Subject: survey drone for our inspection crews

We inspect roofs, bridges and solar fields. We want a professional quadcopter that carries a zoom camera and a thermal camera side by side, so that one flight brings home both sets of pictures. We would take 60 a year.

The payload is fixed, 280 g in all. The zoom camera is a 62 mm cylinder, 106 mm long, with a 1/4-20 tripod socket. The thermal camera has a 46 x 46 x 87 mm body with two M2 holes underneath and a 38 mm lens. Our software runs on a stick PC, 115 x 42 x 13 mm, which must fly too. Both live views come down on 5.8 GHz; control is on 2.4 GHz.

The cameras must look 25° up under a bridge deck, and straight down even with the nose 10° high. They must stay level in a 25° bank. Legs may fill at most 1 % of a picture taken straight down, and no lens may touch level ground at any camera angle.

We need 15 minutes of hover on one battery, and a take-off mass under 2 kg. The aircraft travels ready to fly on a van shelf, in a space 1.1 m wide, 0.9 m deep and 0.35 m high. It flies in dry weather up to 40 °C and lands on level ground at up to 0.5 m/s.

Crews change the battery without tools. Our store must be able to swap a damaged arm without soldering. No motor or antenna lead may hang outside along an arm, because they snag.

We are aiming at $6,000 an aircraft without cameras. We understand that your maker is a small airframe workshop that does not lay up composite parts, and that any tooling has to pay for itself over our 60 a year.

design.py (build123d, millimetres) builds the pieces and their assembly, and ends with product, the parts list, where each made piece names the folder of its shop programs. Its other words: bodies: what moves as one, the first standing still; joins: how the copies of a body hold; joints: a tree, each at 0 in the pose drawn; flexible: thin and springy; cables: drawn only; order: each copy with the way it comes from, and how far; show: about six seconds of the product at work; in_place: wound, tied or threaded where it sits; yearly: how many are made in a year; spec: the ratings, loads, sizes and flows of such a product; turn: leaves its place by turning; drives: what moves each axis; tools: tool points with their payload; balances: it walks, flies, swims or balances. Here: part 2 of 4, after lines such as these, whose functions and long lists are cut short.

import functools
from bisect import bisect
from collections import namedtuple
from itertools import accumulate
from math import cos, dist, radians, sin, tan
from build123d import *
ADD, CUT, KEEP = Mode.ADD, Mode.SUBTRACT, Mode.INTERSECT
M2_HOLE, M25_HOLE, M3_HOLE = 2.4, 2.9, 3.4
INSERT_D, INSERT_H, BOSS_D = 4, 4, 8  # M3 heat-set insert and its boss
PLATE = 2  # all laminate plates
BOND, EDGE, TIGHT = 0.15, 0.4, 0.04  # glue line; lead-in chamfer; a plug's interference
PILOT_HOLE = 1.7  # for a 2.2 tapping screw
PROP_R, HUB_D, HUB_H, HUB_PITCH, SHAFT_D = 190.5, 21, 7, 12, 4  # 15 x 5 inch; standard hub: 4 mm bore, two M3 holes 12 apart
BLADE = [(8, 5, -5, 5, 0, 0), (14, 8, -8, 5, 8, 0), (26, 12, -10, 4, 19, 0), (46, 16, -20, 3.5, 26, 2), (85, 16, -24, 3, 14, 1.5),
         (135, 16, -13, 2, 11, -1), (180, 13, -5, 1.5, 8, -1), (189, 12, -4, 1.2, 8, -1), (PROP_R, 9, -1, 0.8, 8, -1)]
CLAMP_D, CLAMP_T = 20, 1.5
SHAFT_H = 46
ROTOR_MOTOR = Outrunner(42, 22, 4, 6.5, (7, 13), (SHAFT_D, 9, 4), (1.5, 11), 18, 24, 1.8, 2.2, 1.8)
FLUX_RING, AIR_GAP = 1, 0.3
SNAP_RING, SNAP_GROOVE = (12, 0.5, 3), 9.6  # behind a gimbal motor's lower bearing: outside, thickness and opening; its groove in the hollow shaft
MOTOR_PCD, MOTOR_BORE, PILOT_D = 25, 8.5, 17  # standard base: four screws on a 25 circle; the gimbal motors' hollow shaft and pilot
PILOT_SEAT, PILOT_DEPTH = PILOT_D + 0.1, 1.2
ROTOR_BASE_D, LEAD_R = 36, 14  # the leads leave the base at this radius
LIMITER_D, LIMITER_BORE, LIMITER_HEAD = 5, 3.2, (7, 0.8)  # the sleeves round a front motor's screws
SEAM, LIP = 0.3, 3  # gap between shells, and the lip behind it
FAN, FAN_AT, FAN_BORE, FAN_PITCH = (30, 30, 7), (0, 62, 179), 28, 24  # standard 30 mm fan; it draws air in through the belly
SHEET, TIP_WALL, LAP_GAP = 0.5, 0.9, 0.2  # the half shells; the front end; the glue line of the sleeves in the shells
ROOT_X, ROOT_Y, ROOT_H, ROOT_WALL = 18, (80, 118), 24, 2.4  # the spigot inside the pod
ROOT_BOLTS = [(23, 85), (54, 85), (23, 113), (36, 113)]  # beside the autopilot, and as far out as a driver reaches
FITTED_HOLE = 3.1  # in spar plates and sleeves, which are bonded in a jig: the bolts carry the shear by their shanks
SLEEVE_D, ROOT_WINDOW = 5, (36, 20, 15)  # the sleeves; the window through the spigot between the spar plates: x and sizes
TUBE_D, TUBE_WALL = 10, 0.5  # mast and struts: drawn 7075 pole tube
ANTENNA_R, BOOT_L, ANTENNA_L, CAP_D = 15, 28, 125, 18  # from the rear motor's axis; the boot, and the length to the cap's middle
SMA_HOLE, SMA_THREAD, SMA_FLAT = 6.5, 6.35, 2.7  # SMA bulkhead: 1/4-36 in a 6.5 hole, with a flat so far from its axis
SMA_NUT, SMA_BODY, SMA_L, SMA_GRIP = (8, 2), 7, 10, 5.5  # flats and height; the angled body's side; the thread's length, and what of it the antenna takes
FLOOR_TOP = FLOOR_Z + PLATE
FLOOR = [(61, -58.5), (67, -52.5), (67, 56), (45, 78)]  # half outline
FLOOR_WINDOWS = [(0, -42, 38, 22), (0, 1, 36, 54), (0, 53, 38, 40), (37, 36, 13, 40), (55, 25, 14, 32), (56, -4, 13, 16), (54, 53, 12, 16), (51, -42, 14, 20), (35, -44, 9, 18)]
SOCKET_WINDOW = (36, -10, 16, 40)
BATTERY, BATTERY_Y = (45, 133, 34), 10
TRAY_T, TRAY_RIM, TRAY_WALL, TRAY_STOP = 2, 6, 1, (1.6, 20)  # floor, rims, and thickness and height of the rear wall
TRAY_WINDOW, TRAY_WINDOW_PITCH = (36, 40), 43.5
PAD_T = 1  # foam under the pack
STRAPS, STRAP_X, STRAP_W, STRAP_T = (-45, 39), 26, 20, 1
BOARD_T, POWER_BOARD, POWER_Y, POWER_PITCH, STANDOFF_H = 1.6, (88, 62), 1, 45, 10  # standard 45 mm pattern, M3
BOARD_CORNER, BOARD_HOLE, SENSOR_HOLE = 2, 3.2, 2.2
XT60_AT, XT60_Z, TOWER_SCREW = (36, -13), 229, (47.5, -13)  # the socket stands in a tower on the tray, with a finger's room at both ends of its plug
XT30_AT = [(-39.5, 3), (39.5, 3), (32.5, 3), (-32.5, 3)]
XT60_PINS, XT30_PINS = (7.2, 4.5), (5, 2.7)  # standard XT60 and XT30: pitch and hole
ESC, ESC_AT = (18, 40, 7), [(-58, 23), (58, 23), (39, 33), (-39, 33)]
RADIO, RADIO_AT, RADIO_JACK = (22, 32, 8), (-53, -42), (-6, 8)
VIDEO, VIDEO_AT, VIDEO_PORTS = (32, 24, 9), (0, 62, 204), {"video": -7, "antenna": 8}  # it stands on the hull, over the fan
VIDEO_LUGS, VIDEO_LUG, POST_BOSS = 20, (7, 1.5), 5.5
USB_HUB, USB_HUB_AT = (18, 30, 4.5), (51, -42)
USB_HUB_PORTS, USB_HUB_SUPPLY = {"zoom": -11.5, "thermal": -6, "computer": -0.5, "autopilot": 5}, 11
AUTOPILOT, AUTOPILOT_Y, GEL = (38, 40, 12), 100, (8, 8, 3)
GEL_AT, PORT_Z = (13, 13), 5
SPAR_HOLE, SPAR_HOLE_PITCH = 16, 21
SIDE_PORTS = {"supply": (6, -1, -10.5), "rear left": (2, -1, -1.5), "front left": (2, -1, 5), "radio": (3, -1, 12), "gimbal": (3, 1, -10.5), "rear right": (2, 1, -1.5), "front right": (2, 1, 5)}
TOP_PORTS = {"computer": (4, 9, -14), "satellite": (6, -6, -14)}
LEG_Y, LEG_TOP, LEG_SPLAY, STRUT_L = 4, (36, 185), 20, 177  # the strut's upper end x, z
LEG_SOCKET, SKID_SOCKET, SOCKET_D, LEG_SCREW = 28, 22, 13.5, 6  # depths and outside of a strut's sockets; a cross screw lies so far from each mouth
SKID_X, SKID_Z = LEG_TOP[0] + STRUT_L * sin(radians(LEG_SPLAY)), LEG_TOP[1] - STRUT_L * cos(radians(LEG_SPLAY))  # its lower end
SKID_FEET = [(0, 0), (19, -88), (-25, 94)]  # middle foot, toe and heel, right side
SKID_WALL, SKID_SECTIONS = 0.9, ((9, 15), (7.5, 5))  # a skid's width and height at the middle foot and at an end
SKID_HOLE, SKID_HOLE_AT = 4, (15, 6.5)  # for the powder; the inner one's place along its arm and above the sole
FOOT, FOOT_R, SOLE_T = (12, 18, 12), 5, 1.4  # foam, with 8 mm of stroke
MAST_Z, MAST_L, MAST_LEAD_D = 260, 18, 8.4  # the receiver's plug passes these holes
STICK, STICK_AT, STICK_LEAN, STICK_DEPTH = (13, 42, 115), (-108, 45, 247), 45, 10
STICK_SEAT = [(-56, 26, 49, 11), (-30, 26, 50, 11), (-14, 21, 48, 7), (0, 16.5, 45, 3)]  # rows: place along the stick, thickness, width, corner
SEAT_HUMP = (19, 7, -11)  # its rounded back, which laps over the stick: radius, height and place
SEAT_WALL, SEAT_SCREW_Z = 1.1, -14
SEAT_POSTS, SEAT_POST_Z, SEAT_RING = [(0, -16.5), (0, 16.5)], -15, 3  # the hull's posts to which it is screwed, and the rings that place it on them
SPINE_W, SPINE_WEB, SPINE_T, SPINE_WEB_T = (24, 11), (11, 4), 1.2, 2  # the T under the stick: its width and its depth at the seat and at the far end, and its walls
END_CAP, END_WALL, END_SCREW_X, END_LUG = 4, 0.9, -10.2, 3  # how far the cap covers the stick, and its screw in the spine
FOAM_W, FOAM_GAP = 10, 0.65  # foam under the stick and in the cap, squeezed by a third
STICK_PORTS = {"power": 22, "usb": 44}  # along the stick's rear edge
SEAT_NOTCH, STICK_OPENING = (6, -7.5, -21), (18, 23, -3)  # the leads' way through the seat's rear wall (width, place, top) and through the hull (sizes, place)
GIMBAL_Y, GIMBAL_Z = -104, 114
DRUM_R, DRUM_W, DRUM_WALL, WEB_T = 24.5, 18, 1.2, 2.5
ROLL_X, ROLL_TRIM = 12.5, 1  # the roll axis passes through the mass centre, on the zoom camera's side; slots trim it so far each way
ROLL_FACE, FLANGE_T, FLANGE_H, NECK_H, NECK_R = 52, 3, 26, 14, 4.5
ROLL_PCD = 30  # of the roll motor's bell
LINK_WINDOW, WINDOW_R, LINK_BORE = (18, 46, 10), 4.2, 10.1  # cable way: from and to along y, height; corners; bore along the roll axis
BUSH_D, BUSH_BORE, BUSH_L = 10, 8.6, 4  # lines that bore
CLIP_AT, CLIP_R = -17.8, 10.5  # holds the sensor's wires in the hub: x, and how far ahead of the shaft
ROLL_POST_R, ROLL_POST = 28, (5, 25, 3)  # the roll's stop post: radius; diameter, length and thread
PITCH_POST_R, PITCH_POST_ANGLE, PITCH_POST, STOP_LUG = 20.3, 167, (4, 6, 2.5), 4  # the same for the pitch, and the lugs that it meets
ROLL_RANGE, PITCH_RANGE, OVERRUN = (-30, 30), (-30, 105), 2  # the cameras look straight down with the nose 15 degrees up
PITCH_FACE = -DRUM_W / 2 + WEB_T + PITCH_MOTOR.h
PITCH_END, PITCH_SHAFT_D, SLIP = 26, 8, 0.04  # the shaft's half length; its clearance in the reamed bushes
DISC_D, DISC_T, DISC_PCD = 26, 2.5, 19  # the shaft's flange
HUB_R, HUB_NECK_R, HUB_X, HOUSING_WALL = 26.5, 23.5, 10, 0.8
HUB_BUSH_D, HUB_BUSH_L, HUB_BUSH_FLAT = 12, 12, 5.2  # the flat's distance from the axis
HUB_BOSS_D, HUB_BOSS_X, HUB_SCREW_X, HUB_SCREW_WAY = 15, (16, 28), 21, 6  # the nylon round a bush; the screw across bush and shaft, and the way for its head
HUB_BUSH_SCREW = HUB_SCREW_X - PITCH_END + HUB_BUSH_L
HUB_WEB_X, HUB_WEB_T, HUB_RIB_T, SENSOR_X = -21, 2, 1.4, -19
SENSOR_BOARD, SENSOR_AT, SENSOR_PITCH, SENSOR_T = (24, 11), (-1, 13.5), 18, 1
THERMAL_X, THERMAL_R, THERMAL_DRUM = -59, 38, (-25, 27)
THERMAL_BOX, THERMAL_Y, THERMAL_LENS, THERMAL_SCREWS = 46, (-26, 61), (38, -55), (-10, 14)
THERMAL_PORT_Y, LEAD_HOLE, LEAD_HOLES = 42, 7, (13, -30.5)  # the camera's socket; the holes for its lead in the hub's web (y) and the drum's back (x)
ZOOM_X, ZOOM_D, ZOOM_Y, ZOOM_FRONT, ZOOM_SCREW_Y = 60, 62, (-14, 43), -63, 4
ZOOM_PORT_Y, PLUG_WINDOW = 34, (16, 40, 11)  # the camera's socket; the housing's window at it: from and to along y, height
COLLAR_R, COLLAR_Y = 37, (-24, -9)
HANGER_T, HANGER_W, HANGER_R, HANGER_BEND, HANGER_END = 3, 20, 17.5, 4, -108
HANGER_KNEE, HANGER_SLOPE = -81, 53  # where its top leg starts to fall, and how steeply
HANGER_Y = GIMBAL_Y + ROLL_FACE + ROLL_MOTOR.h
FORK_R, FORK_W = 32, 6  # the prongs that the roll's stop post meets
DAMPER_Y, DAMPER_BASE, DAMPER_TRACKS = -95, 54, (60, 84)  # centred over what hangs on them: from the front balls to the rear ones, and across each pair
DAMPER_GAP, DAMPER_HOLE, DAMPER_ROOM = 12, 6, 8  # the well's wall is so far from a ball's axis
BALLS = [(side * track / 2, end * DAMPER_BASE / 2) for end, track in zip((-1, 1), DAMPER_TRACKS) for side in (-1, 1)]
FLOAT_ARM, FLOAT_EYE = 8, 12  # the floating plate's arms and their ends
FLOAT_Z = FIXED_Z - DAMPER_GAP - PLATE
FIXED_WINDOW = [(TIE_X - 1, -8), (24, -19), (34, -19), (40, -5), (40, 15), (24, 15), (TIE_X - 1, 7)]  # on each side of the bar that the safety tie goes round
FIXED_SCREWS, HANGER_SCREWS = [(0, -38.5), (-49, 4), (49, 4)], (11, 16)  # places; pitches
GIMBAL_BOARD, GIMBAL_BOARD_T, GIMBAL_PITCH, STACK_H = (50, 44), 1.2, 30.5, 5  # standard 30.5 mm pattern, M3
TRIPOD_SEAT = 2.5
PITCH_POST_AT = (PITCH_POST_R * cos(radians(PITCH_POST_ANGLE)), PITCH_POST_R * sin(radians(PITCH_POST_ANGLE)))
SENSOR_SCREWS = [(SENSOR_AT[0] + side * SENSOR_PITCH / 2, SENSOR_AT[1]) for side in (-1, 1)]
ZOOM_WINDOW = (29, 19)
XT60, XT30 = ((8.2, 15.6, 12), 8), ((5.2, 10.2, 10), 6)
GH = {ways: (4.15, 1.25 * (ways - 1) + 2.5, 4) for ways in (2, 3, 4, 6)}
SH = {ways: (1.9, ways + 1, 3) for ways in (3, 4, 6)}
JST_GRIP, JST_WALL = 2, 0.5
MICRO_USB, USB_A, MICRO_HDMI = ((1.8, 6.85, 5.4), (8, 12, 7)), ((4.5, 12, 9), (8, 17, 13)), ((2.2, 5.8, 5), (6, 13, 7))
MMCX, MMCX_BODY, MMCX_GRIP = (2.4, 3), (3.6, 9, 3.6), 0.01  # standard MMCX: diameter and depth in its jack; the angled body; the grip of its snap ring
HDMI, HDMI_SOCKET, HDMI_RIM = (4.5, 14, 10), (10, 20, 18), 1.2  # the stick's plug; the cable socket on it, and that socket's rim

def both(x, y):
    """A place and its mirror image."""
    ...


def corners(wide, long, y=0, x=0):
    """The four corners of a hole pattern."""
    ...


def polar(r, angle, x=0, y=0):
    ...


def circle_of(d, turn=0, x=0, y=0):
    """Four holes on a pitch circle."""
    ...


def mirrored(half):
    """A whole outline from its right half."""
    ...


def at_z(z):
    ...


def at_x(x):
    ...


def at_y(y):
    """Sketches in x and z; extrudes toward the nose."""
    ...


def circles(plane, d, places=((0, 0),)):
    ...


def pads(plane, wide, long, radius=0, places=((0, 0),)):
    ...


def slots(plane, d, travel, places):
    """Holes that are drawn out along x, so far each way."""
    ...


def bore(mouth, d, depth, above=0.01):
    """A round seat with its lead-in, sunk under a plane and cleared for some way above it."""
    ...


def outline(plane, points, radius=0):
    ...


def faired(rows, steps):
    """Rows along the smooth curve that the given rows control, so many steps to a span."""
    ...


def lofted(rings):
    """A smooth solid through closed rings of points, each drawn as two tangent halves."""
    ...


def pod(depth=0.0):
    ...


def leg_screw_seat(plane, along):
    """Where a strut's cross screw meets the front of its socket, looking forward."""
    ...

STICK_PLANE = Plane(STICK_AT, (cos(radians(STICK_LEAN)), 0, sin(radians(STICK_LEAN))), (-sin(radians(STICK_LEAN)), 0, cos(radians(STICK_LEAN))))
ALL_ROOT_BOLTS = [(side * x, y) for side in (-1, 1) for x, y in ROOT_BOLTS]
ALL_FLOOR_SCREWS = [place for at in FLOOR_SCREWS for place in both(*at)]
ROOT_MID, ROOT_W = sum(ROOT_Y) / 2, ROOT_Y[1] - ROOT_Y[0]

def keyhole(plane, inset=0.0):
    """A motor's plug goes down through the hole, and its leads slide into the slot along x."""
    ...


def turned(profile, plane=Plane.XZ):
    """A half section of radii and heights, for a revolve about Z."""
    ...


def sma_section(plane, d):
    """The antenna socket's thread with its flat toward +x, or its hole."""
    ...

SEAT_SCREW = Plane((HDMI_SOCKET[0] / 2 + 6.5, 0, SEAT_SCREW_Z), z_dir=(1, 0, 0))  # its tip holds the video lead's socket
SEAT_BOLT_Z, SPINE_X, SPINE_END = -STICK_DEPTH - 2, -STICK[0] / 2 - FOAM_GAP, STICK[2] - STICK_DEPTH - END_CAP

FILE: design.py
def make_computer_seat():
    """A socket on the left shoulder, with the video lead's socket at its bottom and a spine that carries the stick computer to its far end; it lies along Z, its mouth at z = 0."""
    thick, wide, _ = STICK
    deep, broad, _ = HDMI_SOCKET
    (notch_w, notch_x, notch_z), (hump_r, hump_h, hump_z) = SEAT_NOTCH, SEAT_HUMP
    (root_w, end_w), (root_web, end_web) = SPINE_W, SPINE_WEB
    pocket = [(-FOAM_GAP / 2, 0)]
    with BuildPart() as seat:
        loft([pads(at_z(z), t, w, r) for z, t, w, r in STICK_SEAT])
        with BuildSketch(Plane((thick / 2, 0, hump_z))):
            with BuildLine():
                Polyline((hump_h, 0), (0, 0), (0, hump_r), (SEAT_WALL, hump_r))
                TangentArc((hump_h, 0), (SEAT_WALL, hump_r), tangent=(0, 1))
            make_face()
        revolve(axis=Axis((0, 0, hump_z), (1, 0, 0)))
        extrude(outline(at_x(SPINE_X), mirrored([(root_w / 2, -STICK_DEPTH), (end_w / 2, SPINE_END)])), -SPINE_T)
        web = [(SPINE_X, SPINE_END), (SPINE_X - end_web, SPINE_END), (SPINE_X - root_web, -STICK_DEPTH), (SPINE_X - end_web, -3 * STICK_DEPTH), (SPINE_X, -3 * STICK_DEPTH)]
        extrude(outline(at_y(0), web), SPINE_WEB_T / 2, both=True)
        extrude(circles(at_z(SPINE_END), POST_BOSS, [(END_SCREW_X, 0)]), -9)
        loft([pads(at_z(z - 1), t - 2 * SEAT_WALL, w - 2 * SEAT_WALL, r - SEAT_WALL) for z, t, w, r in STICK_SEAT[:3]], mode=CUT)
        extrude(circles(SEAT_SCREW, 6), deep / 2 - SEAT_SCREW.origin.X)
        extrude(circles(at_z(SEAT_POST_Z), BOSS_D + 2 * (SEAM + SEAT_WALL), SEAT_POSTS), -SEAT_RING)
        add(STICK_PLANE.to_local_coords(pod(-TIGHT)), mode=CUT)
        extrude(pads(at_z(-STICK_DEPTH), thick + FOAM_GAP, wide + 2 * SEAM, 1.5, pocket), STICK_DEPTH, mode=CUT)
        # The socket's pocket and its screw, the notch for the other leads, the seats of the hull's posts and their screws, and the cap's screw
        extrude(pads(at_z(-STICK_DEPTH), deep + 2 * SEAM, broad + 2 * SEAM, 1), -9, mode=CUT)
        extrude(pads(at_z(-STICK_DEPTH), deep + 2 * SEAM, broad + 2 * (HDMI_RIM + SEAM), 1), -HDMI_RIM, mode=CUT)
        extrude(circles(SEAT_SCREW, 4.8), 4, mode=CUT)
        extrude(circles(SEAT_SCREW, PILOT_HOLE), -SEAT_SCREW.origin.X, mode=CUT)
        extrude(pads(at_y(wide / 2 - 6), notch_w, 30, 2.5, [(notch_x, notch_z - 15)]), -14, mode=CUT)
        add([bore(Plane((x, y, SEAT_POST_Z - SEAT_RING), z_dir=(0, 0, -1)), BOSS_D + 2 * SEAM, SEAT_RING) for x, y in SEAT_POSTS], mode=CUT)
        extrude(circles(at_z(SEAT_BOLT_Z), 6.2, SEAT_POSTS), -STICK_DEPTH - SEAT_BOLT_Z, mode=CUT)
        extrude(circles(at_z(SEAT_BOLT_Z), M3_HOLE, SEAT_POSTS), SEAT_POST_Z - SEAT_BOLT_Z, mode=CUT)
        extrude(circles(at_z(SPINE_END), PILOT_HOLE, [(END_SCREW_X, 0)]), -8, mode=CUT)
    return seat.part


def make_end_cap():
    """Screwed to the spine's end at z = 0, it holds the stick's far end on every side and presses it into the seat."""
    thick, wide = (size + 2 * BOND for size in STICK[:2])
    with BuildPart() as cap:
        extrude(pads(Plane.XY, thick + 2 * END_WALL, wide + 2 * END_WALL, 2 + END_WALL), END_CAP + FOAM_GAP + END_WALL)
        fillet(cap.faces().sort_by(Axis.Z)[-1].edges(), END_WALL)
        extrude(pads(Plane.XY, 2 * POST_BOSS, POST_BOSS, 2.5, [(END_SCREW_X + POST_BOSS / 2, 0)]), END_LUG)
        extrude(pads(Plane.XY, thick, wide, 2), END_CAP + FOAM_GAP, mode=CUT)
        extrude(circles(Plane.XY, M2_HOLE, [(END_SCREW_X, 0)]), END_LUG, mode=CUT)
    return cap.part


def make_right_skid():
    """Two hollow tapered arms from the strut's socket to the end feet; the middle foot stands on the origin, and the aircraft lies toward -x."""
    sole, splay = FOOT[2], radians(LEG_SPLAY)
    strut = Plane((0, 0, SKID_Z), (0, 1, 0), (-sin(splay), 0, cos(splay)))
    screw_seat = leg_screw_seat(strut, SKID_SOCKET - LEG_SCREW)

    def arm(toe, wall=0.0):
        way = Vector(toe).normalized()
        ends = (way * 2 * wall, Vector(toe) + way * (4 - wall))
        loft([pads(Plane(end + (0, 0, sole + high / 2), way.cross(Vector(0, 0, 1)), way), wide - 2 * wall, high - 2 * wall, 2 - wall) for end, (wide, high) in zip(ends, SKID_SECTIONS)],
             mode=CUT if wall else ADD)

    with BuildPart() as skid:
        extrude(circles(strut.offset(SKID_SOCKET), SOCKET_D), -SKID_SOCKET - 10)
        split(bisect_by=at_z(sole + SOLE_T / 2))
        extrude(circles(screw_seat, 6), -SOCKET_D)
        extrude(pads(at_z(sole), *FOOT[:2], FOOT_R, SKID_FEET), SOLE_T)
        for toe in SKID_FEET[1:]:
            arm(toe)
        for toe in SKID_FEET[1:]:
            arm(toe, SKID_WALL)
        extrude(circles(strut.offset(-2), SOCKET_D), SKID_SOCKET)
        add(bore(strut.offset(SKID_SOCKET), TUBE_D + 2 * BOND, SKID_SOCKET), mode=CUT)
        extrude(circles(screw_seat, M25_HOLE), -SOCKET_D, mode=CUT)
        # The powder runs out at both ends of each arm: down at the foot, and sideways at the root, whose top and bottom carry the landing
        extrude(circles(at_z(sole), SKID_HOLE, SKID_FEET[1:]), SKID_WALL + 1.2, mode=CUT)
        for toe in SKID_FEET[1:]:
            way = Vector(toe).normalized()
            extrude(circles(Plane((0, 0, sole), way, way.cross(Vector(0, 0, 1))), SKID_HOLE, [SKID_HOLE_AT]), SKID_SECTIONS[0][0], both=True, mode=CUT)
    return skid.part


def make_left_skid():
    return mirror(make_right_skid(), Plane.YZ)


def tube(d, wall, length):
    with BuildPart() as piece:
        with BuildSketch():
            Circle(d / 2)
            Circle(d / 2 - wall, mode=CUT)
        extrude(amount=length)
    return piece.part


STRUT_HOLE, STRUT_HOLES = 2.7, (LEG_SOCKET - LEG_SCREW, STRUT_L - SKID_SOCKET + LEG_SCREW)  # for M2.5


def make_strut():
    """Its two cross holes are drilled in one jig, and set the skid fore and aft."""
    with BuildPart() as strut:
        add(tube(TUBE_D, TUBE_WALL, STRUT_L))
        extrude(circles(Plane.YZ, STRUT_HOLE, [(0, z) for z in STRUT_HOLES]), TUBE_D, both=True, mode=CUT)
    return strut.part


def make_mast():
    return tube(TUBE_D, TUBE_WALL, MAST_L)


def make_root_sleeve():
    """Keeps a root bolt from crushing the spigot."""
    with BuildPart() as sleeve:
        Cylinder(SLEEVE_D / 2, ROOT_H, align=(Align.CENTER, Align.CENTER, Align.MIN))
        chamfer(sleeve.edges().filter_by(GeomType.CIRCLE), EDGE / 2)
        Hole(FITTED_HOLE / 2)
    return sleeve.part


def make_floor():
    """Carries battery, power board, speed controllers, radio receiver and USB hub; their leads unplug from above, and it lifts out with them on four screws."""
    with BuildPart() as floor:
        extrude(outline(Plane.XY, mirrored(FLOOR), 5), PLATE)
        for x, y, wide, long in FLOOR_WINDOWS + [SOCKET_WINDOW]:
            extrude(pads(Plane.XY, wide, long, 3, both(x, y) if x else [(x, y)]), PLATE, mode=CUT)
        extrude(pads(Plane.XY, 3, STRAP_W + 3, 1.4, [p for y in STRAPS for p in both(STRAP_X, y)]), PLATE, mode=CUT)
        with Locations(*ALL_FLOOR_SCREWS, *corners(POWER_PITCH, POWER_PITCH, POWER_Y)):
            Hole(M3_HOLE / 2)
        with Locations(TOWER_SCREW):
            Hole(M2_HOLE / 2)
    return floor.part


def make_spar_plate():
    """A chord of the cross beam, over or under the arms' roots; the upper one carries the autopilot."""
    (front_x, front_y), (rear_x, _) = ROOT_BOLTS[1::2]
    with BuildPart() as plate:
        extrude(outline(Plane.XY, mirrored([(front_x + 5, ROOT_Y[0]), (front_x + 5, front_y + 4), (rear_x + 4, ROOT_Y[1])]), 4), PLATE)
        extrude(circles(Plane.XY, SPAR_HOLE, [(k * SPAR_HOLE_PITCH, ROOT_MID) for k in (-1, 0, 1)]), PLATE, mode=CUT)
        with Locations(*ALL_ROOT_BOLTS):
            Hole(FITTED_HOLE / 2)
    return plate.part


def make_motor_seat():
    """Gives a front motor a flat seat, and keeps its heat off the nylon well."""
    with BuildPart() as seat:
        extrude(circles(Plane.XY, ROTOR_BASE_D), PLATE)
        extrude(keyhole(Plane.XY), PLATE, mode=CUT)
        with Locations(*circle_of(MOTOR_PCD)):
            Hole(LIMITER_D / 2 + 0.1)
    return seat.part


def make_clamp_plate():
    """Spreads the two hub screws' load over the propeller."""
    with BuildPart() as plate:
        Cylinder(CLAMP_D / 2, CLAMP_T, align=(Align.CENTER, Align.CENTER, Align.MIN))
        Hole(SHAFT_D / 2 + 0.1)
        with Locations(*both(HUB_PITCH / 2, 0)):
            Hole(1.6)
    return plate.part


def make_battery_tray():
    """The pack lies between its rims and against its rear wall, and is strapped down through the floor; a tower beside it holds the pack's socket."""
    wide, (stop_t, stop_h) = BATTERY[0] + 1, TRAY_STOP
    (socket_w, socket_l, socket_h), ledge = XT60[0], XT60_Z - FLOOR_TOP
    tower = (socket_w + 2 * (BOND + TRAY_WALL), socket_l + 2 * (BOND + TRAY_WALL))
    screws = corners(POWER_PITCH, POWER_PITCH, POWER_Y)
    with BuildPart() as tray:
        extrude(pads(Plane.XY, wide + 2 * TRAY_WALL, BATTERY[1] + stop_t, 1, [(0, BATTERY_Y + stop_t / 2)]), stop_h)
        extrude(pads(at_z(TRAY_T), wide, BATTERY[1] + 2, places=[(0, BATTERY_Y - 1)]), stop_h, mode=CUT)
        extrude(pads(at_z(TRAY_T + TRAY_RIM), 2 * wide, BATTERY[1], places=[(0, BATTERY_Y - 8)]), stop_h, mode=CUT)
        extrude(circles(Plane.XY, 9, screws), TRAY_T)
        extrude(pads(at_z(TRAY_T), 2 * wide, 10, places=[(0, y) for _, y in screws[::2]]), TRAY_RIM, mode=CUT)
        extrude(pads(Plane.XY, *TRAY_WINDOW, 3, [(0, BATTERY_Y + 1 + k * TRAY_WINDOW_PITCH) for k in (-1, 0, 1)]), TRAY_T, mode=CUT)
        # The tower, on a foot that is screwed down at its outer end
        extrude(pads(Plane.XY, TOWER_SCREW[0] + 3 - wide / 2, tower[1], 2, [((TOWER_SCREW[0] + 3 + wide / 2) / 2 - 1, XT60_AT[1])]), TRAY_T)
        extrude(pads(Plane.XY, *tower, 1, [XT60_AT]), ledge + socket_h - 2)
        extrude(circles(Plane.XY, POST_BOSS, [TOWER_SCREW]), 6)
        extrude(pads(Plane.XY, socket_w - 1, socket_l - 1, 2, [XT60_AT]), ledge, mode=CUT)
        extrude(pads(at_z(ledge), socket_w + 2 * BOND, socket_l + 2 * BOND, places=[XT60_AT]), socket_h, mode=CUT)
        extrude(pads(at_x(XT60_AT[0]), socket_l - 6, ledge - 8, 3, [(XT60_AT[1], ledge / 2 + 1)]), socket_w, both=True, mode=CUT)
        extrude(circles(Plane.XY, PILOT_HOLE, [TOWER_SCREW]), 6, mode=CUT)
        with Locations(at_z(TRAY_T)), Locations(*screws):
            CounterSinkHole(M3_HOLE / 2, 3, counter_sink_angle=90)
    return tray.part


def make_fixed_plate():
    """The lid of the dampers' well, on whose rim it lies: the gimbal hangs under it, its board stands on it, and its leads drop through the recess at the rear."""
    (_, ahead), _, (beside, at) = FIXED_SCREWS
    (front_x, front_y), (rear_x, rear_y) = BALLS[1::2]
    half = [(5, ahead - 4.5), (front_x + 7, front_y - 8), (beside + 5, at), (rear_x + 10, rear_y + 7), (rear_x - 8, rear_y + 7), (rear_x - 18, GIMBAL_PITCH / 2 + 5)]
    with BuildPart() as plate:
        extrude(outline(Plane.XY, mirrored(half), 4), PLATE)
        extrude(pads(Plane.XY, 20, 10, 3, [(0, side * (HANGER_SCREWS[1] + 1) / 2) for side in (-1, 1)]), PLATE, mode=CUT)
        for side in (-1, 1):
            extrude(outline(Plane.XY, [(side * x, y) for x, y in FIXED_WINDOW], 3), PLATE, mode=CUT)
        extrude(pads(Plane.XY, 38, 10, 3, [(0, front_y + 1)]), PLATE, mode=CUT)
        with Locations(*FIXED_SCREWS, *corners(GIMBAL_PITCH, GIMBAL_PITCH)):
            Hole(M3_HOLE / 2)
        with Locations(*BALLS):
            Hole(DAMPER_HOLE / 2)
    return plate.part


def make_floating_plate():
    """A cross that hangs on the four balls and carries the hanger."""
    with BuildPart() as plate:
        with BuildSketch():
            RectangleRounded(HANGER_W, HANGER_SCREWS[1] + FLOAT_ARM, 3)
            for screw_at, ball in zip(corners(*HANGER_SCREWS), BALLS):
                SlotCenterPoint((Vector(screw_at) + Vector(ball)) / 2, ball, FLOAT_ARM)
            with Locations(*BALLS):
                Circle(FLOAT_EYE / 2)
        extrude(amount=PLATE)
        with Locations(*corners(*HANGER_SCREWS)):
            Hole(M3_HOLE / 2)
        with Locations(*BALLS):
            Hole(DAMPER_HOLE / 2)
    return plate.part


def hanger_line():
    """The middle of the hanger's thickness in y and z, from the top of its round face over both bends to its end."""
    y, top, knee = HANGER_Y - GIMBAL_Y + HANGER_T / 2, FLOAT_Z - GIMBAL_Z - HANGER_T / 2, HANGER_KNEE - GIMBAL_Y
    return [(y, HANGER_R + 1), (y, top - (y - knee) * tan(radians(HANGER_SLOPE))), (knee, top), (HANGER_END - GIMBAL_Y, top)]


def hanger_face():
    """The hanger's round face for the roll motor, with its prongs, as seen along the roll axis."""
    stop = ROLL_RANGE[1] + OVERRUN
    with BuildSketch() as face:
        Circle(HANGER_R)
        Rectangle(HANGER_W, hanger_line()[0][1], align=(Align.CENTER, Align.MIN))
        for side in (-1, 1):
            with Locations(Rotation(0, 0, side * stop) * Location((side * (ROLL_POST[0] + FORK_W) / 2, -FORK_R / 2))):
                RectangleRounded(FORK_W, FORK_R, 2)
        Circle(PILOT_D / 2 + 0.15, mode=CUT)
        with Locations(*circle_of(MOTOR_PCD)):
            Circle(M25_HOLE / 2, mode=CUT)
    return face.sketch


def make_hanger():
    """A bent strip from the floating plate down to the roll motor, with its origin on the roll axis; its prongs end the roll."""
    y, start = hanger_line()[0]
    with BuildPart() as hanger:
        extrude(at_y(y) * hanger_face(), HANGER_T / 2, both=True)
        with BuildLine(Plane.YZ) as line:
            FilletPolyline(*hanger_line(), radius=HANGER_BEND + HANGER_T / 2)
        sweep(pads(at_z(start), HANGER_W, HANGER_T, places=[(0, y)]), line.wire())
        extrude(circles(at_z(FLOAT_Z - GIMBAL_Z), 3, corners(*HANGER_SCREWS, DAMPER_Y - GIMBAL_Y)), -HANGER_T, mode=CUT)  # M3
    return hanger.part


def link_side():
    """The roll link's drum and neck with their fillets, in y and z."""
    foot = ROLL_FACE - FLANGE_T
    with BuildSketch() as side:
        Circle(DRUM_R)
        Rectangle(foot, NECK_H, align=(Align.MIN, Align.CENTER))
        with Locations((foot, 0)):
            Rectangle(FLANGE_T, FLANGE_H, align=(Align.MIN, Align.CENTER))
        fillet([v for v in side.vertices() if abs(abs(v.Y) - NECK_H / 2) < 0.01], NECK_R)
    return side.sketch


ROLL_HOLES = [polar(ROLL_PCD / 2, angle, ROLL_X) for angle in (-90, 0, 90)]  # in x and z; the neck covers the bell's fourth hole


def link_flange():
    """The roll link's flange with the tongue for the stop post, in x and z."""
    left, right, top, tongue = -DRUM_W / 2 - 2, ROLL_X + ROLL_PCD / 2 + 5, ROLL_PCD / 2 + 4.5, -ROLL_POST_R - 4
    return outline(Plane.XY, [(left, -FLANGE_H / 2 - 1), (ROLL_X - 7, -top), (ROLL_X - 5, tongue), (ROLL_X + 5, tongue), (ROLL_X + 7, 2 - top), (right, -5), (right, 5),
                              (ROLL_X + 6, top), (ROLL_X - 6, top), (left, FLANGE_H / 2 + 1)], 3.2)


def link_window():
    """The cables' way from the roll axis to both hubs, in y and z."""
    near, far, high = LINK_WINDOW
    return pads(Plane.XY, far - near, high, WINDOW_R, [((near + far) / 2, 0)])


def make_roll_link():
    """The drum between the cameras: it holds the pitch motor, and is screwed to the roll motor's bell through slots, in which the roll is balanced."""
    web = -DRUM_W / 2 + WEB_T
    with BuildPart() as link:
        extrude(Plane.YZ * link_side(), DRUM_W / 2, both=True)
        extrude(at_y(ROLL_FACE) * link_flange(), FLANGE_T)
        add(bore(at_x(DRUM_W / 2), 2 * (DRUM_R - DRUM_WALL), DRUM_W - WEB_T), mode=CUT)
        add(bore(at_x(web), PILOT_SEAT, WEB_T), mode=CUT)
        extrude(Plane.YZ * link_window(), DRUM_W, both=True, mode=CUT)
        extrude(circles(at_x(web), M25_HOLE, [*circle_of(MOTOR_PCD), PITCH_POST_AT]), -WEB_T, mode=CUT)
        extrude(circles(at_y(ROLL_FACE), LINK_BORE, [(ROLL_X, 0)]), ROLL_FACE - LINK_WINDOW[1] + 2, mode=CUT)
        extrude(slots(at_y(ROLL_FACE), PILOT_SEAT, ROLL_TRIM, [(ROLL_X, 0)]), PILOT_DEPTH, mode=CUT)
        extrude(slots(at_y(ROLL_FACE), PILOT_SEAT + 2 * EDGE, ROLL_TRIM, [(ROLL_X, 0)]), EDGE, taper=45, mode=CUT)
        extrude(slots(at_y(ROLL_FACE), M25_HOLE, ROLL_TRIM, ROLL_HOLES), FLANGE_T, mode=CUT)
        extrude(circles(at_y(ROLL_FACE), M3_HOLE, [(ROLL_X, -ROLL_POST_R)]), FLANGE_T, mode=CUT)
    return link.part


def make_pitch_shaft():
    """A shaft along Z through the pitch motor, flanged to its bell, with an M3 cross hole for each housing."""
    with BuildPart() as shaft:
        extrude(circles(Plane.XY, PITCH_SHAFT_D - SLIP), PITCH_END, both=True)
        chamfer(shaft.edges().filter_by(GeomType.CIRCLE), EDGE)
        extrude(circles(at_z(PITCH_FACE), DISC_D), DISC_T)
        extrude(circles(at_z(PITCH_FACE), M25_HOLE, circle_of(DISC_PCD)), DISC_T, mode=CUT)
        extrude(circles(Plane.XZ, 3, [(0, -HUB_SCREW_X), (0, HUB_SCREW_X)]), PITCH_SHAFT_D, both=True, mode=CUT)
    return shaft.part


def bush_section(plane, grow=0.0):
    """A hub bush from its end, flat toward -y, or its seat in a housing."""
    with BuildSketch(plane) as section:
        Circle(HUB_BUSH_D / 2 + grow)
        with Locations((0, -HUB_BUSH_FLAT - grow - 1)):
            Rectangle(HUB_BUSH_D, 2, mode=CUT)
    return section.sketch


def make_hub_bush():
    """Bonded in a housing, and reamed for the pitch shaft, which enters at z = 0; a screw through its flat clamps and pins it."""
    with BuildPart() as bush:
        extrude(bush_section(Plane.XY), HUB_BUSH_L)
        add(bore(Plane(Vector(), z_dir=(0, 0, -1)), PITCH_SHAFT_D, HUB_BUSH_L), mode=CUT)
        extrude(circles(Plane.XZ, M3_HOLE, [(0, HUB_BUSH_SCREW)]), HUB_BUSH_D, mode=CUT)
    return bush.part


def hub(side, deep, wall=0.0):
    """The cup by which a housing meets the drum, or with a wall the room in it."""
    mouth = HUB_X - (1 if wall else 0)
    section = [(mouth, 0), (mouth, HUB_R - wall), (HUB_X + 7 - wall / 2, HUB_R - wall), (HUB_X + 10 - wall / 2, HUB_NECK_R - wall), (deep, HUB_NECK_R - wall), (deep, 0)]
    with BuildPart() as cup:
        revolve(outline(Plane.XY, [(side * x, r) for x, r in section]), Axis.X)
    return cup.part


def shaft_boss(side):
    """A housing's boss round its bush, with a tube down to the hub's wall, and the cuts for the bush and for the head of its screw, which pins the housing too."""
    (start, end), screw = HUB_BOSS_X, [(side * HUB_SCREW_X, 0)]
    with BuildPart() as boss:
        extrude(circles(at_z(0), HUB_SCREW_WAY + 2 * HOUSING_WALL, screw), -HUB_R)
        add(hub(side, end + 2, HOUSING_WALL / 2), mode=KEEP)
        extrude(circles(at_x(side * start), HUB_BOSS_D), side * (end - start))
    with BuildPart() as cuts:
        extrude(bush_section(at_x(side * start), BOND), side * (PITCH_END - start))
        add(bore(Plane((side * start, 0, 0), z_dir=(-side, 0, 0)), HUB_BUSH_D + 2 * BOND, EDGE + 0.1))
        extrude(circles(at_z(0), HUB_SCREW_WAY, screw), -HUB_R)
    return boss.part, cuts.part


def about_y(x, section):
    """A solid of revolution about a line along Y, from radii and places."""
    with BuildPart() as body:
        revolve(outline(Plane((x, 0, 0)), section), Axis((x, 0, 0), (0, 1, 0)))
    return body.part

def make_thermal_housing():
    """A hollow drum that the thermal camera passes through; its hub holds the sensor board and the pitch stops."""
    (front, rear), r, w = THERMAL_DRUM, THERMAL_R, HOUSING_WALL
    boss, cuts = shaft_boss(-1)
    saddles = [(THERMAL_X, y) for y in THERMAL_SCREWS]
    with BuildPart() as lugs:
        with BuildSketch(at_x(HUB_WEB_X)):
            for angle, side in ((PITCH_RANGE[0] - OVERRUN, 1), (PITCH_RANGE[1] + OVERRUN, -1)):
                with Locations(Rotation(0, 0, PITCH_POST_ANGLE - angle) * Location((PITCH_POST_R - 0.8, side * (PITCH_POST[0] + STOP_LUG) / 2))):
                    Rectangle(HUB_R, STOP_LUG, align=(Align.MIN, Align.CENTER))
        extrude(amount=-HUB_X - HUB_WEB_X)
        add(hub(-1, 33, w / 2), mode=KEEP)
    with BuildPart() as housing:
        add(about_y(THERMAL_X, [(0, front), (r - 2, front), (r, front + 2), (r, rear - 2), (r - 2, rear), (0, rear)]))
        add(hub(-1, 33))
        add(about_y(THERMAL_X, [(0, front + w), (r - 2.5, front + w), (r - w, front + 2.5), (r - w, rear - 2.5), (r - 2.5, rear - w), (0, rear - w)]), mode=CUT)
        add(hub(-1, 34, w), mode=CUT)
        # The web in the hub, with a hole for the camera's lead
        with BuildSketch(at_x(HUB_WEB_X)):
            Circle(HUB_NECK_R - w / 2)
            with Locations((LEAD_HOLES[0], 0)):
                Circle(LEAD_HOLE / 2, mode=CUT)
        extrude(amount=-HUB_WEB_T)
        add([boss, lugs.part])
        extrude(circles(at_x(SENSOR_X), 5.5, SENSOR_SCREWS), HUB_WEB_X - SENSOR_X)
        extrude(circles(at_z(-THERMAL_BOX / 2), 7.5, saddles), THERMAL_BOX / 2 - r + w / 2)
        add(cuts, mode=CUT)
        extrude(circles(at_x(SENSOR_X), 3, SENSOR_SCREWS), -5, mode=CUT)
        extrude(pads(at_y(rear), THERMAL_BOX + 0.6, THERMAL_BOX + 0.6, 6, [(THERMAL_X, 0.3)]), rear - front, mode=CUT)
        extrude(circles(at_y(rear), LEAD_HOLE, [(LEAD_HOLES[1], 0)]), 2 * w, mode=CUT)
        extrude(circles(at_z(-THERMAL_BOX / 2), M2_HOLE, saddles), -3, mode=CUT)
        extrude(circles(at_z(-THERMAL_BOX / 2 - 3), 4.8, saddles), -r, mode=CUT)
    return housing.part


def make_zoom_housing():
    """A drum with a chamfered collar; the zoom camera slides in from behind and is held by its tripod screw, and its plug goes in through a window."""
    seat, (front, back), rear, w = ZOOM_D / 2 + 0.25, COLLAR_Y, ZOOM_Y[1], HOUSING_WALL
    r, shoulder = COLLAR_R - 1.5, ZOOM_Y[0]
    near, far, high = PLUG_WINDOW
    boss, cuts = shaft_boss(1)
    outside = [(0, front), (COLLAR_R - 5, front), (COLLAR_R, front + 5), (COLLAR_R, back - 2), (r, back), (r, rear - 2), (r - 2, rear), (0, rear)]
    inside = [(0, front), (seat - 2.3, front), (seat - 2.3, front + w), (COLLAR_R - 5.6, front + w), (COLLAR_R - w, front + 5.6), (COLLAR_R - w, shoulder - w), (seat - 2.3, shoulder - w),
              (seat - 2.3, shoulder), (seat, shoulder), (seat, shoulder + 2), (r - w, shoulder + 2), (r - w, rear - 2.5), (r - 2.2, rear - 1.5), (seat, rear - 1.5), (seat, rear - EDGE), (seat + EDGE, rear), (0, rear)]
    with BuildPart() as ribs:
        with BuildSketch(at_x(HUB_BOSS_X[0] + 1)):
            for turn in (-45, 45):
                Rectangle(2 * HUB_R, HUB_RIB_T, rotation=turn)
        extrude(amount=HUB_R)
        add(hub(1, ZOOM_X - 24, w / 2), mode=KEEP)
    with BuildPart() as housing:
        add(hub(1, ZOOM_X - 24))
        add(hub(1, ZOOM_X - 23, w), mode=CUT)
        add(about_y(ZOOM_X, outside))
        add(ribs.part)
        add(about_y(ZOOM_X, inside), mode=CUT)
        add(boss)
        extrude(pads(at_x(ZOOM_X - seat), far - near, high, 3, [((near + far) / 2, 0)]), -8, mode=CUT)
        extrude(circles(at_z(ZOOM_D / 2), 13, [(ZOOM_X, ZOOM_SCREW_Y)]), r - ZOOM_D / 2 - 0.7)
        extrude(circles(at_z(ZOOM_D / 2 + TRIPOD_SEAT), 10.6, [(ZOOM_X, ZOOM_SCREW_Y)]), 5, mode=CUT)
        add(cuts, mode=CUT)
        extrude(circles(at_z(0), 6.7, [(ZOOM_X, ZOOM_SCREW_Y)]), COLLAR_R, mode=CUT)
    return housing.part


def board(size, holes, d=BOARD_HOLE, thick=BOARD_T):
    with BuildPart() as bare:
        extrude(pads(Plane.XY, *size, BOARD_CORNER), thick)
        with Locations(*holes):
            Hole(d / 2)
    return bare.part


def make_power_board():
    """With the plated holes for the power plugs' pins."""
    with BuildPart() as bare:
        add(board(POWER_BOARD, corners(POWER_PITCH, POWER_PITCH)))
        for (pitch, d), places in ((XT60_PINS, [XT60_AT]), (XT30_PINS, XT30_AT)):
            with Locations(*((x, y - POWER_Y + side * pitch / 2) for x, y in places for side in (-1, 1))):
                Hole(d / 2)
    return bare.part


def make_gimbal_board():
    return board(GIMBAL_BOARD, corners(GIMBAL_PITCH, GIMBAL_PITCH), thick=GIMBAL_BOARD_T)


def make_sensor_board():
    return board(SENSOR_BOARD, both(SENSOR_PITCH / 2, 0), SENSOR_HOLE, SENSOR_T)


# Bought pieces


def propeller(sense):
    """Two twisted, cambered blades on a hub; sense 1 turns anticlockwise from above."""
    rings = []
    for r, lead, trail, thick, angle, rise in faired(BLADE, 2):
        section = []
        for k in range(16):
            along = (1 + cos(radians(22.5 * k))) / 2
            y, z = trail + (lead - trail) * along, thick / 2 * sin(radians(22.5 * k)) * (0.65 + 0.6 * along) + 0.16 * (lead - trail) * (along * (1 - along) - 0.2) * (angle > 3)
            section.append(Vector(r, sense * (y * cos(radians(angle)) - z * sin(radians(angle))), HUB_H / 2 + rise + y * sin(radians(angle)) + z * cos(radians(angle))))
        rings.append(section)
    with BuildPart() as prop:
        Cylinder(HUB_D / 2, HUB_H, align=(Align.CENTER, Align.CENTER, Align.MIN))
        with PolarLocations(0, 2):
            add(lofted(rings))
        Hole(SHAFT_D / 2)
        with Locations(*both(HUB_PITCH / 2, 0)):
            Hole(1.6)
    return prop.part


def motor_base(m):
    """The mounting face and the tube that holds the bearings and carries the stator; the leads leave toward +x."""
    _, race, wide = m.bearing
    low, high = m.races
    flat = m is ROTOR_MOTOR
    with BuildPart() as base:
        extrude(circles(Plane.XY, ROTOR_BASE_D if flat else m.d), m.base)
        extrude(circles(at_z(0 if flat else -1), race + (3 if flat else 2)), high + wide + (not flat))
        extrude(circles(at_z(low + wide), race), -10, mode=CUT)
        extrude(circles(at_z(high), race), wide, mode=CUT)
        Hole(race / 2 - 0.7)
        extrude(circles(Plane.XY, 3 if flat else 2.5, circle_of(MOTOR_PCD)), m.base, mode=CUT)
        if flat:
            with BuildSketch():
                with PolarLocations(LEAD_R - 1, 3, 90, 270):
                    SlotOverall(9, 5, rotation=90)
                with Locations((LEAD_R + 2, 0)):
                    RectangleRounded(10, 8, 2)
            extrude(amount=m.base, mode=CUT)
        else:
            extrude(pads(at_z(0.8), 10, 5, 1, [(m.d / 2, 0)]), m.base, mode=CUT)
    return base.part


def stator_plan(m):
    """One lamination: yoke, teeth and pole shoes."""
    bore, r = m.bearing[1] / 2 + (1.5 if m is ROTOR_MOTOR else 1), m.d / 2 - FLUX_RING - m.magnet - AIR_GAP
    with BuildSketch() as plan:
        Circle(r)
        Circle(r - 0.8, mode=CUT)
        with PolarLocations(r, m.teeth, 180 / m.teeth):
            Rectangle(3, 1.2, mode=CUT)
        with PolarLocations((r - 0.4) / 2, m.teeth):
            Rectangle(r - 0.4, m.tooth)
        Circle(max(bore + 1.2, r / 2))
        Circle(bore, mode=CUT)
    return plan.sketch, max(bore + 1.2, r / 2), r


def motor_core(m):
    with BuildPart() as core:
        extrude(at_z(m.stator[0]) * stator_plan(m)[0], m.stator[1] - m.stator[0])
    return core.part


def motor_winding(m):
    plan, yoke, r = stator_plan(m)
    low, high = m.stator[0] - m.head, m.stator[1] + m.head
    with BuildPart() as winding:
        revolve(pads(Plane.XZ, r - 1.2 - yoke, high - low, 1, [((r - 0.8 + yoke) / 2, (low + high) / 2)]), Axis.Z)
        with BuildSketch(at_z(low)):
            with PolarLocations(yoke + 1.4 + r / 2, m.teeth, 180 / m.teeth):
                Rectangle(r, 0.7)
        extrude(amount=high - low, mode=CUT)
        extrude(at_z(m.stator[0]) * plan, m.stator[1] - m.stator[0], mode=CUT)
    return winding.part


def ring_top(m):
    return m.stator[1] + 1 if m is ROTOR_MOTOR else m.h - m.base


def motor_magnets(m):
    """The steel flux ring with its magnets."""
    r = m.d / 2
    face = r - FLUX_RING - m.magnet
    with BuildPart() as magnets:
        revolve(turned([(r - FLUX_RING, m.skirt), (r, m.skirt), (r, ring_top(m)), (r - FLUX_RING, ring_top(m))]), Axis.Z)
        with BuildSketch(at_z(m.stator[0])):
            with PolarLocations(face, m.poles):
                Rectangle(m.magnet + 0.2, 4.8 * face / m.poles, align=(Align.MIN, Align.CENTER))
        extrude(amount=m.stator[1] - m.stator[0])
    return magnets.part


def make_rotor_bell():
    """Spoked, so that the windings show and are cooled; two M3 holes take the propeller."""
    m = ROTOR_MOTOR
    r, rim, race = m.d / 2, ring_top(m), m.races[1] + m.bearing[2]
    with BuildPart() as bell:
        revolve(turned([(SHAFT_D / 2, race), (2.8, race), (2.8, race + 1), (8, race + 1), (9, race + 2.5), (r - 3, race + 1), (r - 1.6, rim), (r - 0.6, rim),
                        (r - 0.8, rim + 1.6), (r - 2.5, rim + 3.6), (9.5, rim + 5.5), (9, m.h), (SHAFT_D / 2, m.h)]), Axis.Z)
        with BuildSketch(at_z(rim)):
            with PolarLocations(0, 5):
                Polygon((10.5, -2.6), (17, -5.8), (17, 5.8), (10.5, 2.6), align=None)
        extrude(amount=m.h, mode=CUT)
        extrude(circles(at_z(race), 3, both(HUB_PITCH / 2, 0)), m.h, mode=CUT)
    return bell.part


def gimbal_bell(m, holes, pilot):
    """A closed bell on a hollow shaft, which is grooved for a snap ring."""
    with BuildPart() as bell:
        extrude(circles(at_z(m.h), m.d), -m.base)
        chamfer(bell.edges().sort_by(Axis.Z)[-1], 0.5)
        extrude(circles(at_z(0), m.bearing[0]), m.h)
        extrude(circles(at_z(m.races[0]), m.bearing[0] + 1) - circles(at_z(m.races[0]), SNAP_GROOVE), -SNAP_RING[1], mode=CUT)
        extrude(circles(at_z(m.races[1] + m.bearing[2]), m.bearing[0] + 1.6), 1)
        if pilot:
            extrude(circles(at_z(m.h), PILOT_D), 1)
        Hole(MOTOR_BORE / 2)
        extrude(circles(at_z(m.h), 2.5, holes), -m.base, mode=CUT)
    return bell.part


def make_snap_ring():
    """Holds a gimbal motor's shaft in its bearings; it bears on the inner ring at z = 0."""
    d, thick, opening = SNAP_RING
    with BuildPart() as clip:
        extrude(circles(Plane.XY, d), -thick)
        Hole(SNAP_GROOVE / 2)
        extrude(pads(Plane.XY, d, opening, places=[(d / 2, 0)]), -thick, mode=CUT)
    return clip.part


def make_rotor_shaft():
    with BuildPart() as shaft:
        extrude(circles(at_z(0.1), SHAFT_D), SHAFT_H - 0.1)
        chamfer(shaft.edges().sort_by(Axis.Z)[-1], 0.5)
        revolve(pads(Plane.XZ, 1, 0.6, places=[(2.1, ROTOR_MOTOR.races[0] - 0.3)]), Axis.Z, mode=CUT)
    return shaft.part


def make_shaft_clip():
    with BuildPart() as clip:
        extrude(circles(Plane.XY, 7), -0.6)
        Hole(1.6)
        extrude(pads(Plane.XY, 4, 2.7, places=[(2, 0)]), -0.6, mode=CUT)
    return clip.part


def bearing_ring(m, outer):
    """A shielded ball bearing's inner ring, or its outer ring with shields and balls."""
    bore, outside, wide = m.bearing
    low, high = (bore / 2 + 0.9, outside / 2) if outer else (bore / 2, bore / 2 + 0.8)
    with BuildPart() as race:
        section = [(low, 0.3), (high - 0.7, 0.3), (high - 0.7, 0), (high, 0), (high, wide), (high - 0.7, wide), (high - 0.7, wide - 0.3), (low, wide - 0.3)]
        revolve(turned(section if outer else [(low, 0), (high, 0), (high, wide), (low, wide)]), Axis.Z)
    return race.part


def jack(mouth, size):
    """The keyed room of a socket, sunk under a plane."""
    with BuildPart() as room:
        extrude(keyed(mouth, *size[:2]), -size[2])
    return room.part


# The cameras' sockets are on their inner sides; an angled plug's lead leaves toward its -y
ZOOM_PORT = Plane((-ZOOM_D / 2, ZOOM_PORT_Y, 0), (0, 0, 1), (-1, 0, 0))
THERMAL_PORT = Plane((THERMAL_BOX / 2, THERMAL_PORT_Y, 0), (0, 0, -1), (1, 0, 0))


def make_zoom_camera():
    """A lens-style camera, lens toward -y, lying on its back: the 1/4-20 socket is on top."""
    (front, rear), r = ZOOM_Y, ZOOM_D / 2
    steps = [(r - 2.8, front), (r - 2.8, -30), (r - 4, -31), (r - 4, -38), (r - 5.5, -39), (r - 5.5, -51), (r - 6, -51.5), (r - 6, ZOOM_FRONT + 1), (r - 7, ZOOM_FRONT)]
    with BuildPart() as camera:
        add(about_y(0, [(0, rear), (r - 2, rear), (r, rear - 2), (r, front), *steps, (0, ZOOM_FRONT)]))
        extrude(pads(at_y(ZOOM_FRONT), *ZOOM_WINDOW, 3), -3, mode=CUT)
        extrude(circles(at_z(r), 6.35, [(0, ZOOM_SCREW_Y)]), -7, mode=CUT)
        extrude(pads(at_y(rear), 40, 30, 4), 0.6, mode=CUT)
        add(jack(ZOOM_PORT, MICRO_USB[0]), mode=CUT)
    return camera.part


def make_zoom_glass():
    with BuildPart() as glass:
        extrude(pads(at_y(ZOOM_FRONT + 3), *ZOOM_WINDOW, 3), 1)
    return glass.part


def make_thermal_camera():
    (front, rear), (d, tip) = THERMAL_Y, THERMAL_LENS
    with BuildPart() as camera:
        extrude(pads(at_y(rear), THERMAL_BOX, THERMAL_BOX, 6), rear - front)
        grip = [p for y in range(front - 10, tip + 8, -4) for p in ((d / 2, y), (d / 2, y - 2.5), (d / 2 - 0.8, y - 2.5), (d / 2 - 0.8, y - 4))]
        add(about_y(0, [(0, front), (d / 2 + 1.5, front), (d / 2 + 1.5, front - 6), (d / 2 - 1, front - 6), (d / 2 - 1, front - 10), *grip, (d / 2 - 0.8, tip + 3), (0, tip + 3)]))
        extrude(circles(at_z(-THERMAL_BOX / 2), 2, [(0, y) for y in THERMAL_SCREWS]), 4, mode=CUT)
        add(jack(THERMAL_PORT, MICRO_USB[0]), mode=CUT)
    return camera.part


def make_thermal_bezel():
    d, tip = THERMAL_LENS
    return about_y(0, [(d / 2 - 3, tip + 3), (d / 2, tip + 3), (d / 2, tip + 0.5), (d / 2 - 0.5, tip), (d / 2 - 2.5, tip)])


def make_thermal_lens():
    d, tip = THERMAL_LENS
    with BuildPart() as lens:
        extrude(circles(at_y(tip + 3), d - 12), 2)
        fillet(lens.edges().sort_by(Axis.Y)[0], 1.5)
    return lens.part


def block(size, radius, edge=0.0):
    """A case that stands on z = 0."""
    with BuildPart() as case:
        extrude(pads(Plane.XY, size[0], size[1], radius), size[2])
        if edge:
            fillet(case.faces().sort_by(Axis.Z)[-1].edges(), edge)
    return case.part


def make_battery():
    with BuildPart() as pack:
        extrude(pads(at_y(0), BATTERY[0], BATTERY[2], 3, [(0, BATTERY[2] / 2)]), BATTERY[1] / 2, both=True)
    return pack.part


def make_strap():
    """A webbing loop round pack, tray and floor; the floor's underside is z = 0."""
    top, x = PLATE + TRAY_T + PAD_T + BATTERY[2], STRAP_X - STRAP_T / 2
    rim = PLATE + TRAY_T + TRAY_RIM
    side = BATTERY[0] / 2
    inside = [(x, 0), (x, rim), (side + 0.2, top - 1.4), (side - 1.2, top)]
    outside = [(x + STRAP_T, -STRAP_T), (x + STRAP_T, rim), (side + 0.2 + STRAP_T, top - 1), (side - 0.8, top + STRAP_T)]
    with BuildPart() as strap:
        extrude(outline(at_y(0), mirrored(outside)), STRAP_W / 2, both=True)
        extrude(outline(at_y(0), mirrored(inside)), STRAP_W / 2, both=True, mode=CUT)
    return strap.part


def make_speed_controller():
    """A sleeved board with its capacitor at the supply end."""
    with BuildPart() as esc:
        add(block(ESC, 2, 1.5))
        extrude(circles(at_x(0), 6, [(-ESC[1] / 2 + 11, ESC[2] - 1)]), 7, both=True)
    return esc.part


VIDEO_PORT, VIDEO_JACK = (Plane((x, -VIDEO[1] / 2, -VIDEO[2] / 2), (0, 0, up), (0, -1, 0)) for x, up in zip(VIDEO_PORTS.values(), (-1, 1)))
VIDEO_SUPPLY, FAN_SUPPLY = (Plane((side * VIDEO[0] / 2, -7.5, -4), (0, 0, 1), (side, 0, 0)) for side in (-1, 1))
RADIO_PORT = Plane((*RADIO_JACK, RADIO[2]), (-1, 0, 0), (0, 0, 1))


def make_video_transmitter():
    """Its top is z = 0, fins down: video and antenna jacks in front, supply and fan sockets at the sides."""
    wide, long, high = VIDEO
    lug_w, lug_t = VIDEO_LUG
    with BuildPart() as case:
        extrude(pads(Plane.XY, wide, long, 2), -high)
        extrude(pads(at_z(-high), wide, 1.8, places=[(0, 3.2 * k) for k in range(-3, 4)]), 2.5, mode=CUT)
        extrude(pads(Plane.XY, 2 * VIDEO_LUGS + lug_w, lug_w, 3), -lug_t)
        extrude(circles(Plane.XY, M2_HOLE, both(VIDEO_LUGS, 0)), -lug_t, mode=CUT)
        add([jack(VIDEO_PORT, MICRO_HDMI[0]), jack(VIDEO_SUPPLY, GH[2]), jack(FAN_SUPPLY, GH[2])], mode=CUT)
        extrude(circles(VIDEO_JACK, MMCX[0]), -MMCX[1], mode=CUT)
    return case.part


def make_radio_receiver():
    """A cased board with its antenna jack on top."""
    with BuildPart() as case:
        add(block(RADIO, 2, 1))
        extrude(circles(RADIO_PORT, MMCX[0]), -MMCX[1], mode=CUT)
    return case.part


def make_antenna_plug():
    """Its jack's mouth is z = 0, and its lead leaves toward -y."""
    with BuildPart() as piece:
        extrude(pads(Plane.XY, *MMCX_BODY[:2], 0.5, [(0, (MMCX_BODY[0] - MMCX_BODY[1]) / 2)]), MMCX_BODY[2])
        extrude(circles(Plane.XY, MMCX[0] + MMCX_GRIP), -MMCX[1])
    return piece.part


def make_fan():
    """Frame, struts, hub and blades; it blows toward +z."""
    high = FAN[2]
    with BuildPart() as fan:
        add(block(FAN, 3))
        Hole(FAN_BORE / 2)
        with Locations(*corners(FAN_PITCH, FAN_PITCH)):
            Hole(M2_HOLE / 2 + 0.2)
        extrude(circles(at_z(high), 16), 0.5 - high)
        for wide, long in ((FAN[0], 1.6), (1.6, FAN[1])):
            extrude(pads(at_z(high), wide, long), -1)
        for k in range(7):
            extrude(pads(Plane.YZ.rotated((0, 0, k * 360 / 7)) * Location((0, high / 2 - 0.3), -30), 8, 0.6), FAN_BORE / 2 - 1.2)
    return fan.part


def ports():
    """The autopilot's sockets, looking outward, with their ways."""
    wide, long, high = AUTOPILOT
    sides = {name: (Plane((side * wide / 2, y, PORT_Z), (0, 0, 1), (side, 0, 0)), ways) for name, (ways, side, y) in SIDE_PORTS.items()}
    top = {name: (Plane((x, y, high), (0, 1, 0), (0, 0, 1)), ways) for name, (ways, x, y) in TOP_PORTS.items()}
    return {**sides, "switch": (Plane((0, long / 2, PORT_Z), (0, 0, 1), (0, 1, 0)), 3), **top}


def make_autopilot():
    """A cased board with standard JST GH sockets."""
    with BuildPart() as case:
        add(block(AUTOPILOT, 4, 1.5))
        add([jack(plane, GH[ways]) for plane, ways in ports().values()], mode=CUT)
    return case.part


def hub_ports():
    return {name: Plane((0, y, USB_HUB[2]), (0, 1, 0), (0, 0, 1)) for name, y in USB_HUB_PORTS.items()}


HUB_SUPPLY = Plane((0, USB_HUB_SUPPLY, USB_HUB[2]), (0, 1, 0), (0, 0, 1))


def make_usb_hub():
    """A sleeved board with four standard JST SH sockets, and a GH socket for its own supply."""
    with BuildPart() as case:
        add(block(USB_HUB, 2, 1))
        add([jack(HUB_SUPPLY, GH[2]), *(jack(plane, SH[4]) for plane in hub_ports().values())], mode=CUT)
    return case.part


def jst_plug(size):
    """Its socket's mouth is z = 0."""
    thick, wide, deep = size
    with BuildPart() as housing:
        extrude(keyed(at_z(-deep), thick + TIGHT, wide + TIGHT), deep)
        extrude(pads(Plane.XY, thick + 0.6, wide + 0.4, 0.5), JST_GRIP)
    return housing.part


def jst_header(size):
    """It stands on a board, with its mouth at z = 0."""
    thick, wide, deep = size
    with BuildPart() as housing:
        extrude(pads(Plane.XY, thick + 2 * JST_WALL, wide + 2 * JST_WALL), -deep - 1)
        add(jack(Plane.XY, size), mode=CUT)
    return housing.part


def angled_plug(shell, moulding):
    """Its socket's mouth is z = 0, and its lead leaves toward -y."""
    with BuildPart() as piece:
        add(block(moulding, 1.5, 1))
        extrude(keyed(Plane.XY, shell[0] + TIGHT, shell[1] + TIGHT), -shell[2])
    return piece.part


def make_hdmi_socket():
    """The video lead's end on the stick's plug; its mouth is z = 0."""
    thick, wide, long = HDMI_SOCKET
    with BuildPart() as piece:
        extrude(pads(Plane.XY, thick, wide, 1), -long)
        extrude(pads(Plane.XY, thick, wide + 2 * HDMI_RIM, 1), -HDMI_RIM)
        extrude(pads(Plane.XY, HDMI[0] - TIGHT, HDMI[1] - TIGHT, 1), -HDMI[2], mode=CUT)
    return piece.part


def make_cable_bush():
    with BuildPart() as bush:
        extrude(circles(Plane.XY, BUSH_D), BUSH_L)
        Hole(BUSH_BORE / 2)
        chamfer(bush.edges().filter_by(GeomType.CIRCLE), 0.25)
    return bush.part


def make_edge_strip():
    """Lines the roll link's window where the cables swing over its edge."""
    near, far, high = LINK_WINDOW
    with BuildPart() as strip:
        for inset, mode in ((BOND / 2, ADD), (0.7, CUT)):
            extrude(pads(Plane.XY, far - near - 2 * inset, high - 2 * inset, WINDOW_R - inset, [((near + far) / 2, 0)]), WEB_T + 0.5, mode=mode)
    return strip.part


def make_lead_grommet():
    """Lines the keyhole under a rear motor, where the leads pass the shell's edge; its lip lies under the sheet."""
    with BuildPart() as strip:
        extrude(keyhole(Plane.XY, BOND / 2), -2)
        extrude(keyhole(at_z(-SHEET - BOND / 2), -0.8), -0.6)
        extrude(keyhole(Plane.XY, 0.7), -2, mode=CUT)
    return strip.part


def make_cable_clip():
    """Its eye lies along Z, its sticky face toward +x."""
    reach = CLIP_AT - HUB_WEB_X - BOND
    with BuildPart() as clip:
        with BuildSketch():
            Circle(1.9)
            Rectangle(reach, 3.8, align=(Align.MIN, Align.CENTER))
            Circle(1, mode=CUT)
        extrude(amount=1.5, both=True)
    return clip.part


def make_deck_clip():
    """A screw mount under z = 0, with an eye along X."""
    with BuildPart() as clip:
        extrude(pads(Plane.XY, 5, 10, 1.5, [(0, -2.5)]), -5)
        Hole(PILOT_HOLE / 2)
        extrude(pads(at_z(0), 5, 5, places=[(0, -5.5)]), -0.6, mode=CUT)
        extrude(circles(Plane.YZ, 3, [(-5, -2.8)]), 5, both=True, mode=CUT)
    return clip.part


RECEIVER_PORT = Plane(Vector(), (0, 1, 0), (0, 0, -1))


def make_receiver_module():
    """Satellite receiver and compass: a shield can with its socket over the mast, a board and a ceramic patch."""
    with BuildPart() as module:
        extrude(pads(Plane.XY, 30, 30, 2), 2.4)
        extrude(pads(at_z(2.4), 38, 38, 4), BOARD_T)
        extrude(pads(at_z(4), 25, 25, 2), 4)
        add(jack(RECEIVER_PORT, SH[6]), mode=CUT)
    return module.part


def stick_port(name):
    return Plane((0, STICK[1] / 2, STICK_PORTS[name]), (-1, 0, 0), (0, 1, 0))


def make_computer():
    """A stick computer along Z: its video plug below z = 0, its power inlet and USB socket in the rear edge."""
    thick, wide, long = STICK
    with BuildPart() as stick:
        extrude(pads(Plane.XY, thick, wide, 2), long)
        fillet(stick.faces().sort_by(Axis.Z)[-1].edges(), 1.8)
        extrude(pads(Plane.XY, *HDMI[:2], 1), -HDMI[2])
        add([jack(stick_port("power"), MICRO_USB[0]), jack(stick_port("usb"), USB_A[0])], mode=CUT)
        extrude(pads(at_x(thick / 2), wide - 10, 2.5, 1, [(0, long - 17)]), -0.8, mode=CUT)
        extrude(pads(at_y(-wide / 2), 1.2, 36, 0.5, both(2, long - 26)), -1, mode=CUT)
        extrude(pads(at_y(-wide / 2), 1.4, 12, 0.5, [(0, long - 58)]), -2, mode=CUT)  # card slot
    return stick.part


def make_antenna_socket():
    """Angled SMA bulkhead socket; its shoulder is z = 0, and its lead leaves toward +x."""
    with BuildPart() as socket:
        extrude(pads(Plane.XY, SMA_BODY, SMA_BODY, 0.8), SMA_BODY)
        extrude(sma_section(Plane.XY, SMA_THREAD), -SMA_L)
    return socket.part


def make_antenna_boot():
    with BuildPart() as boot:
        revolve(turned([(SMA_THREAD / 2, 0), (4.5, 0), (4.5, -9), (2, -BOOT_L), (0, -BOOT_L), (0, -SMA_GRIP), (SMA_THREAD / 2, -SMA_GRIP)]), Axis.Z)
    return boot.part


def make_antenna_stalk():
    with BuildPart() as stalk:
        extrude(circles(at_z(-BOOT_L), 1.8), BOOT_L - ANTENNA_L + CAP_D / 2)
    return stalk.part


def make_antenna_cap():
    with BuildPart() as cap:
        Cylinder(CAP_D / 2, CAP_D)
        fillet(cap.edges().filter_by(GeomType.CIRCLE), 7)
    return cap.part
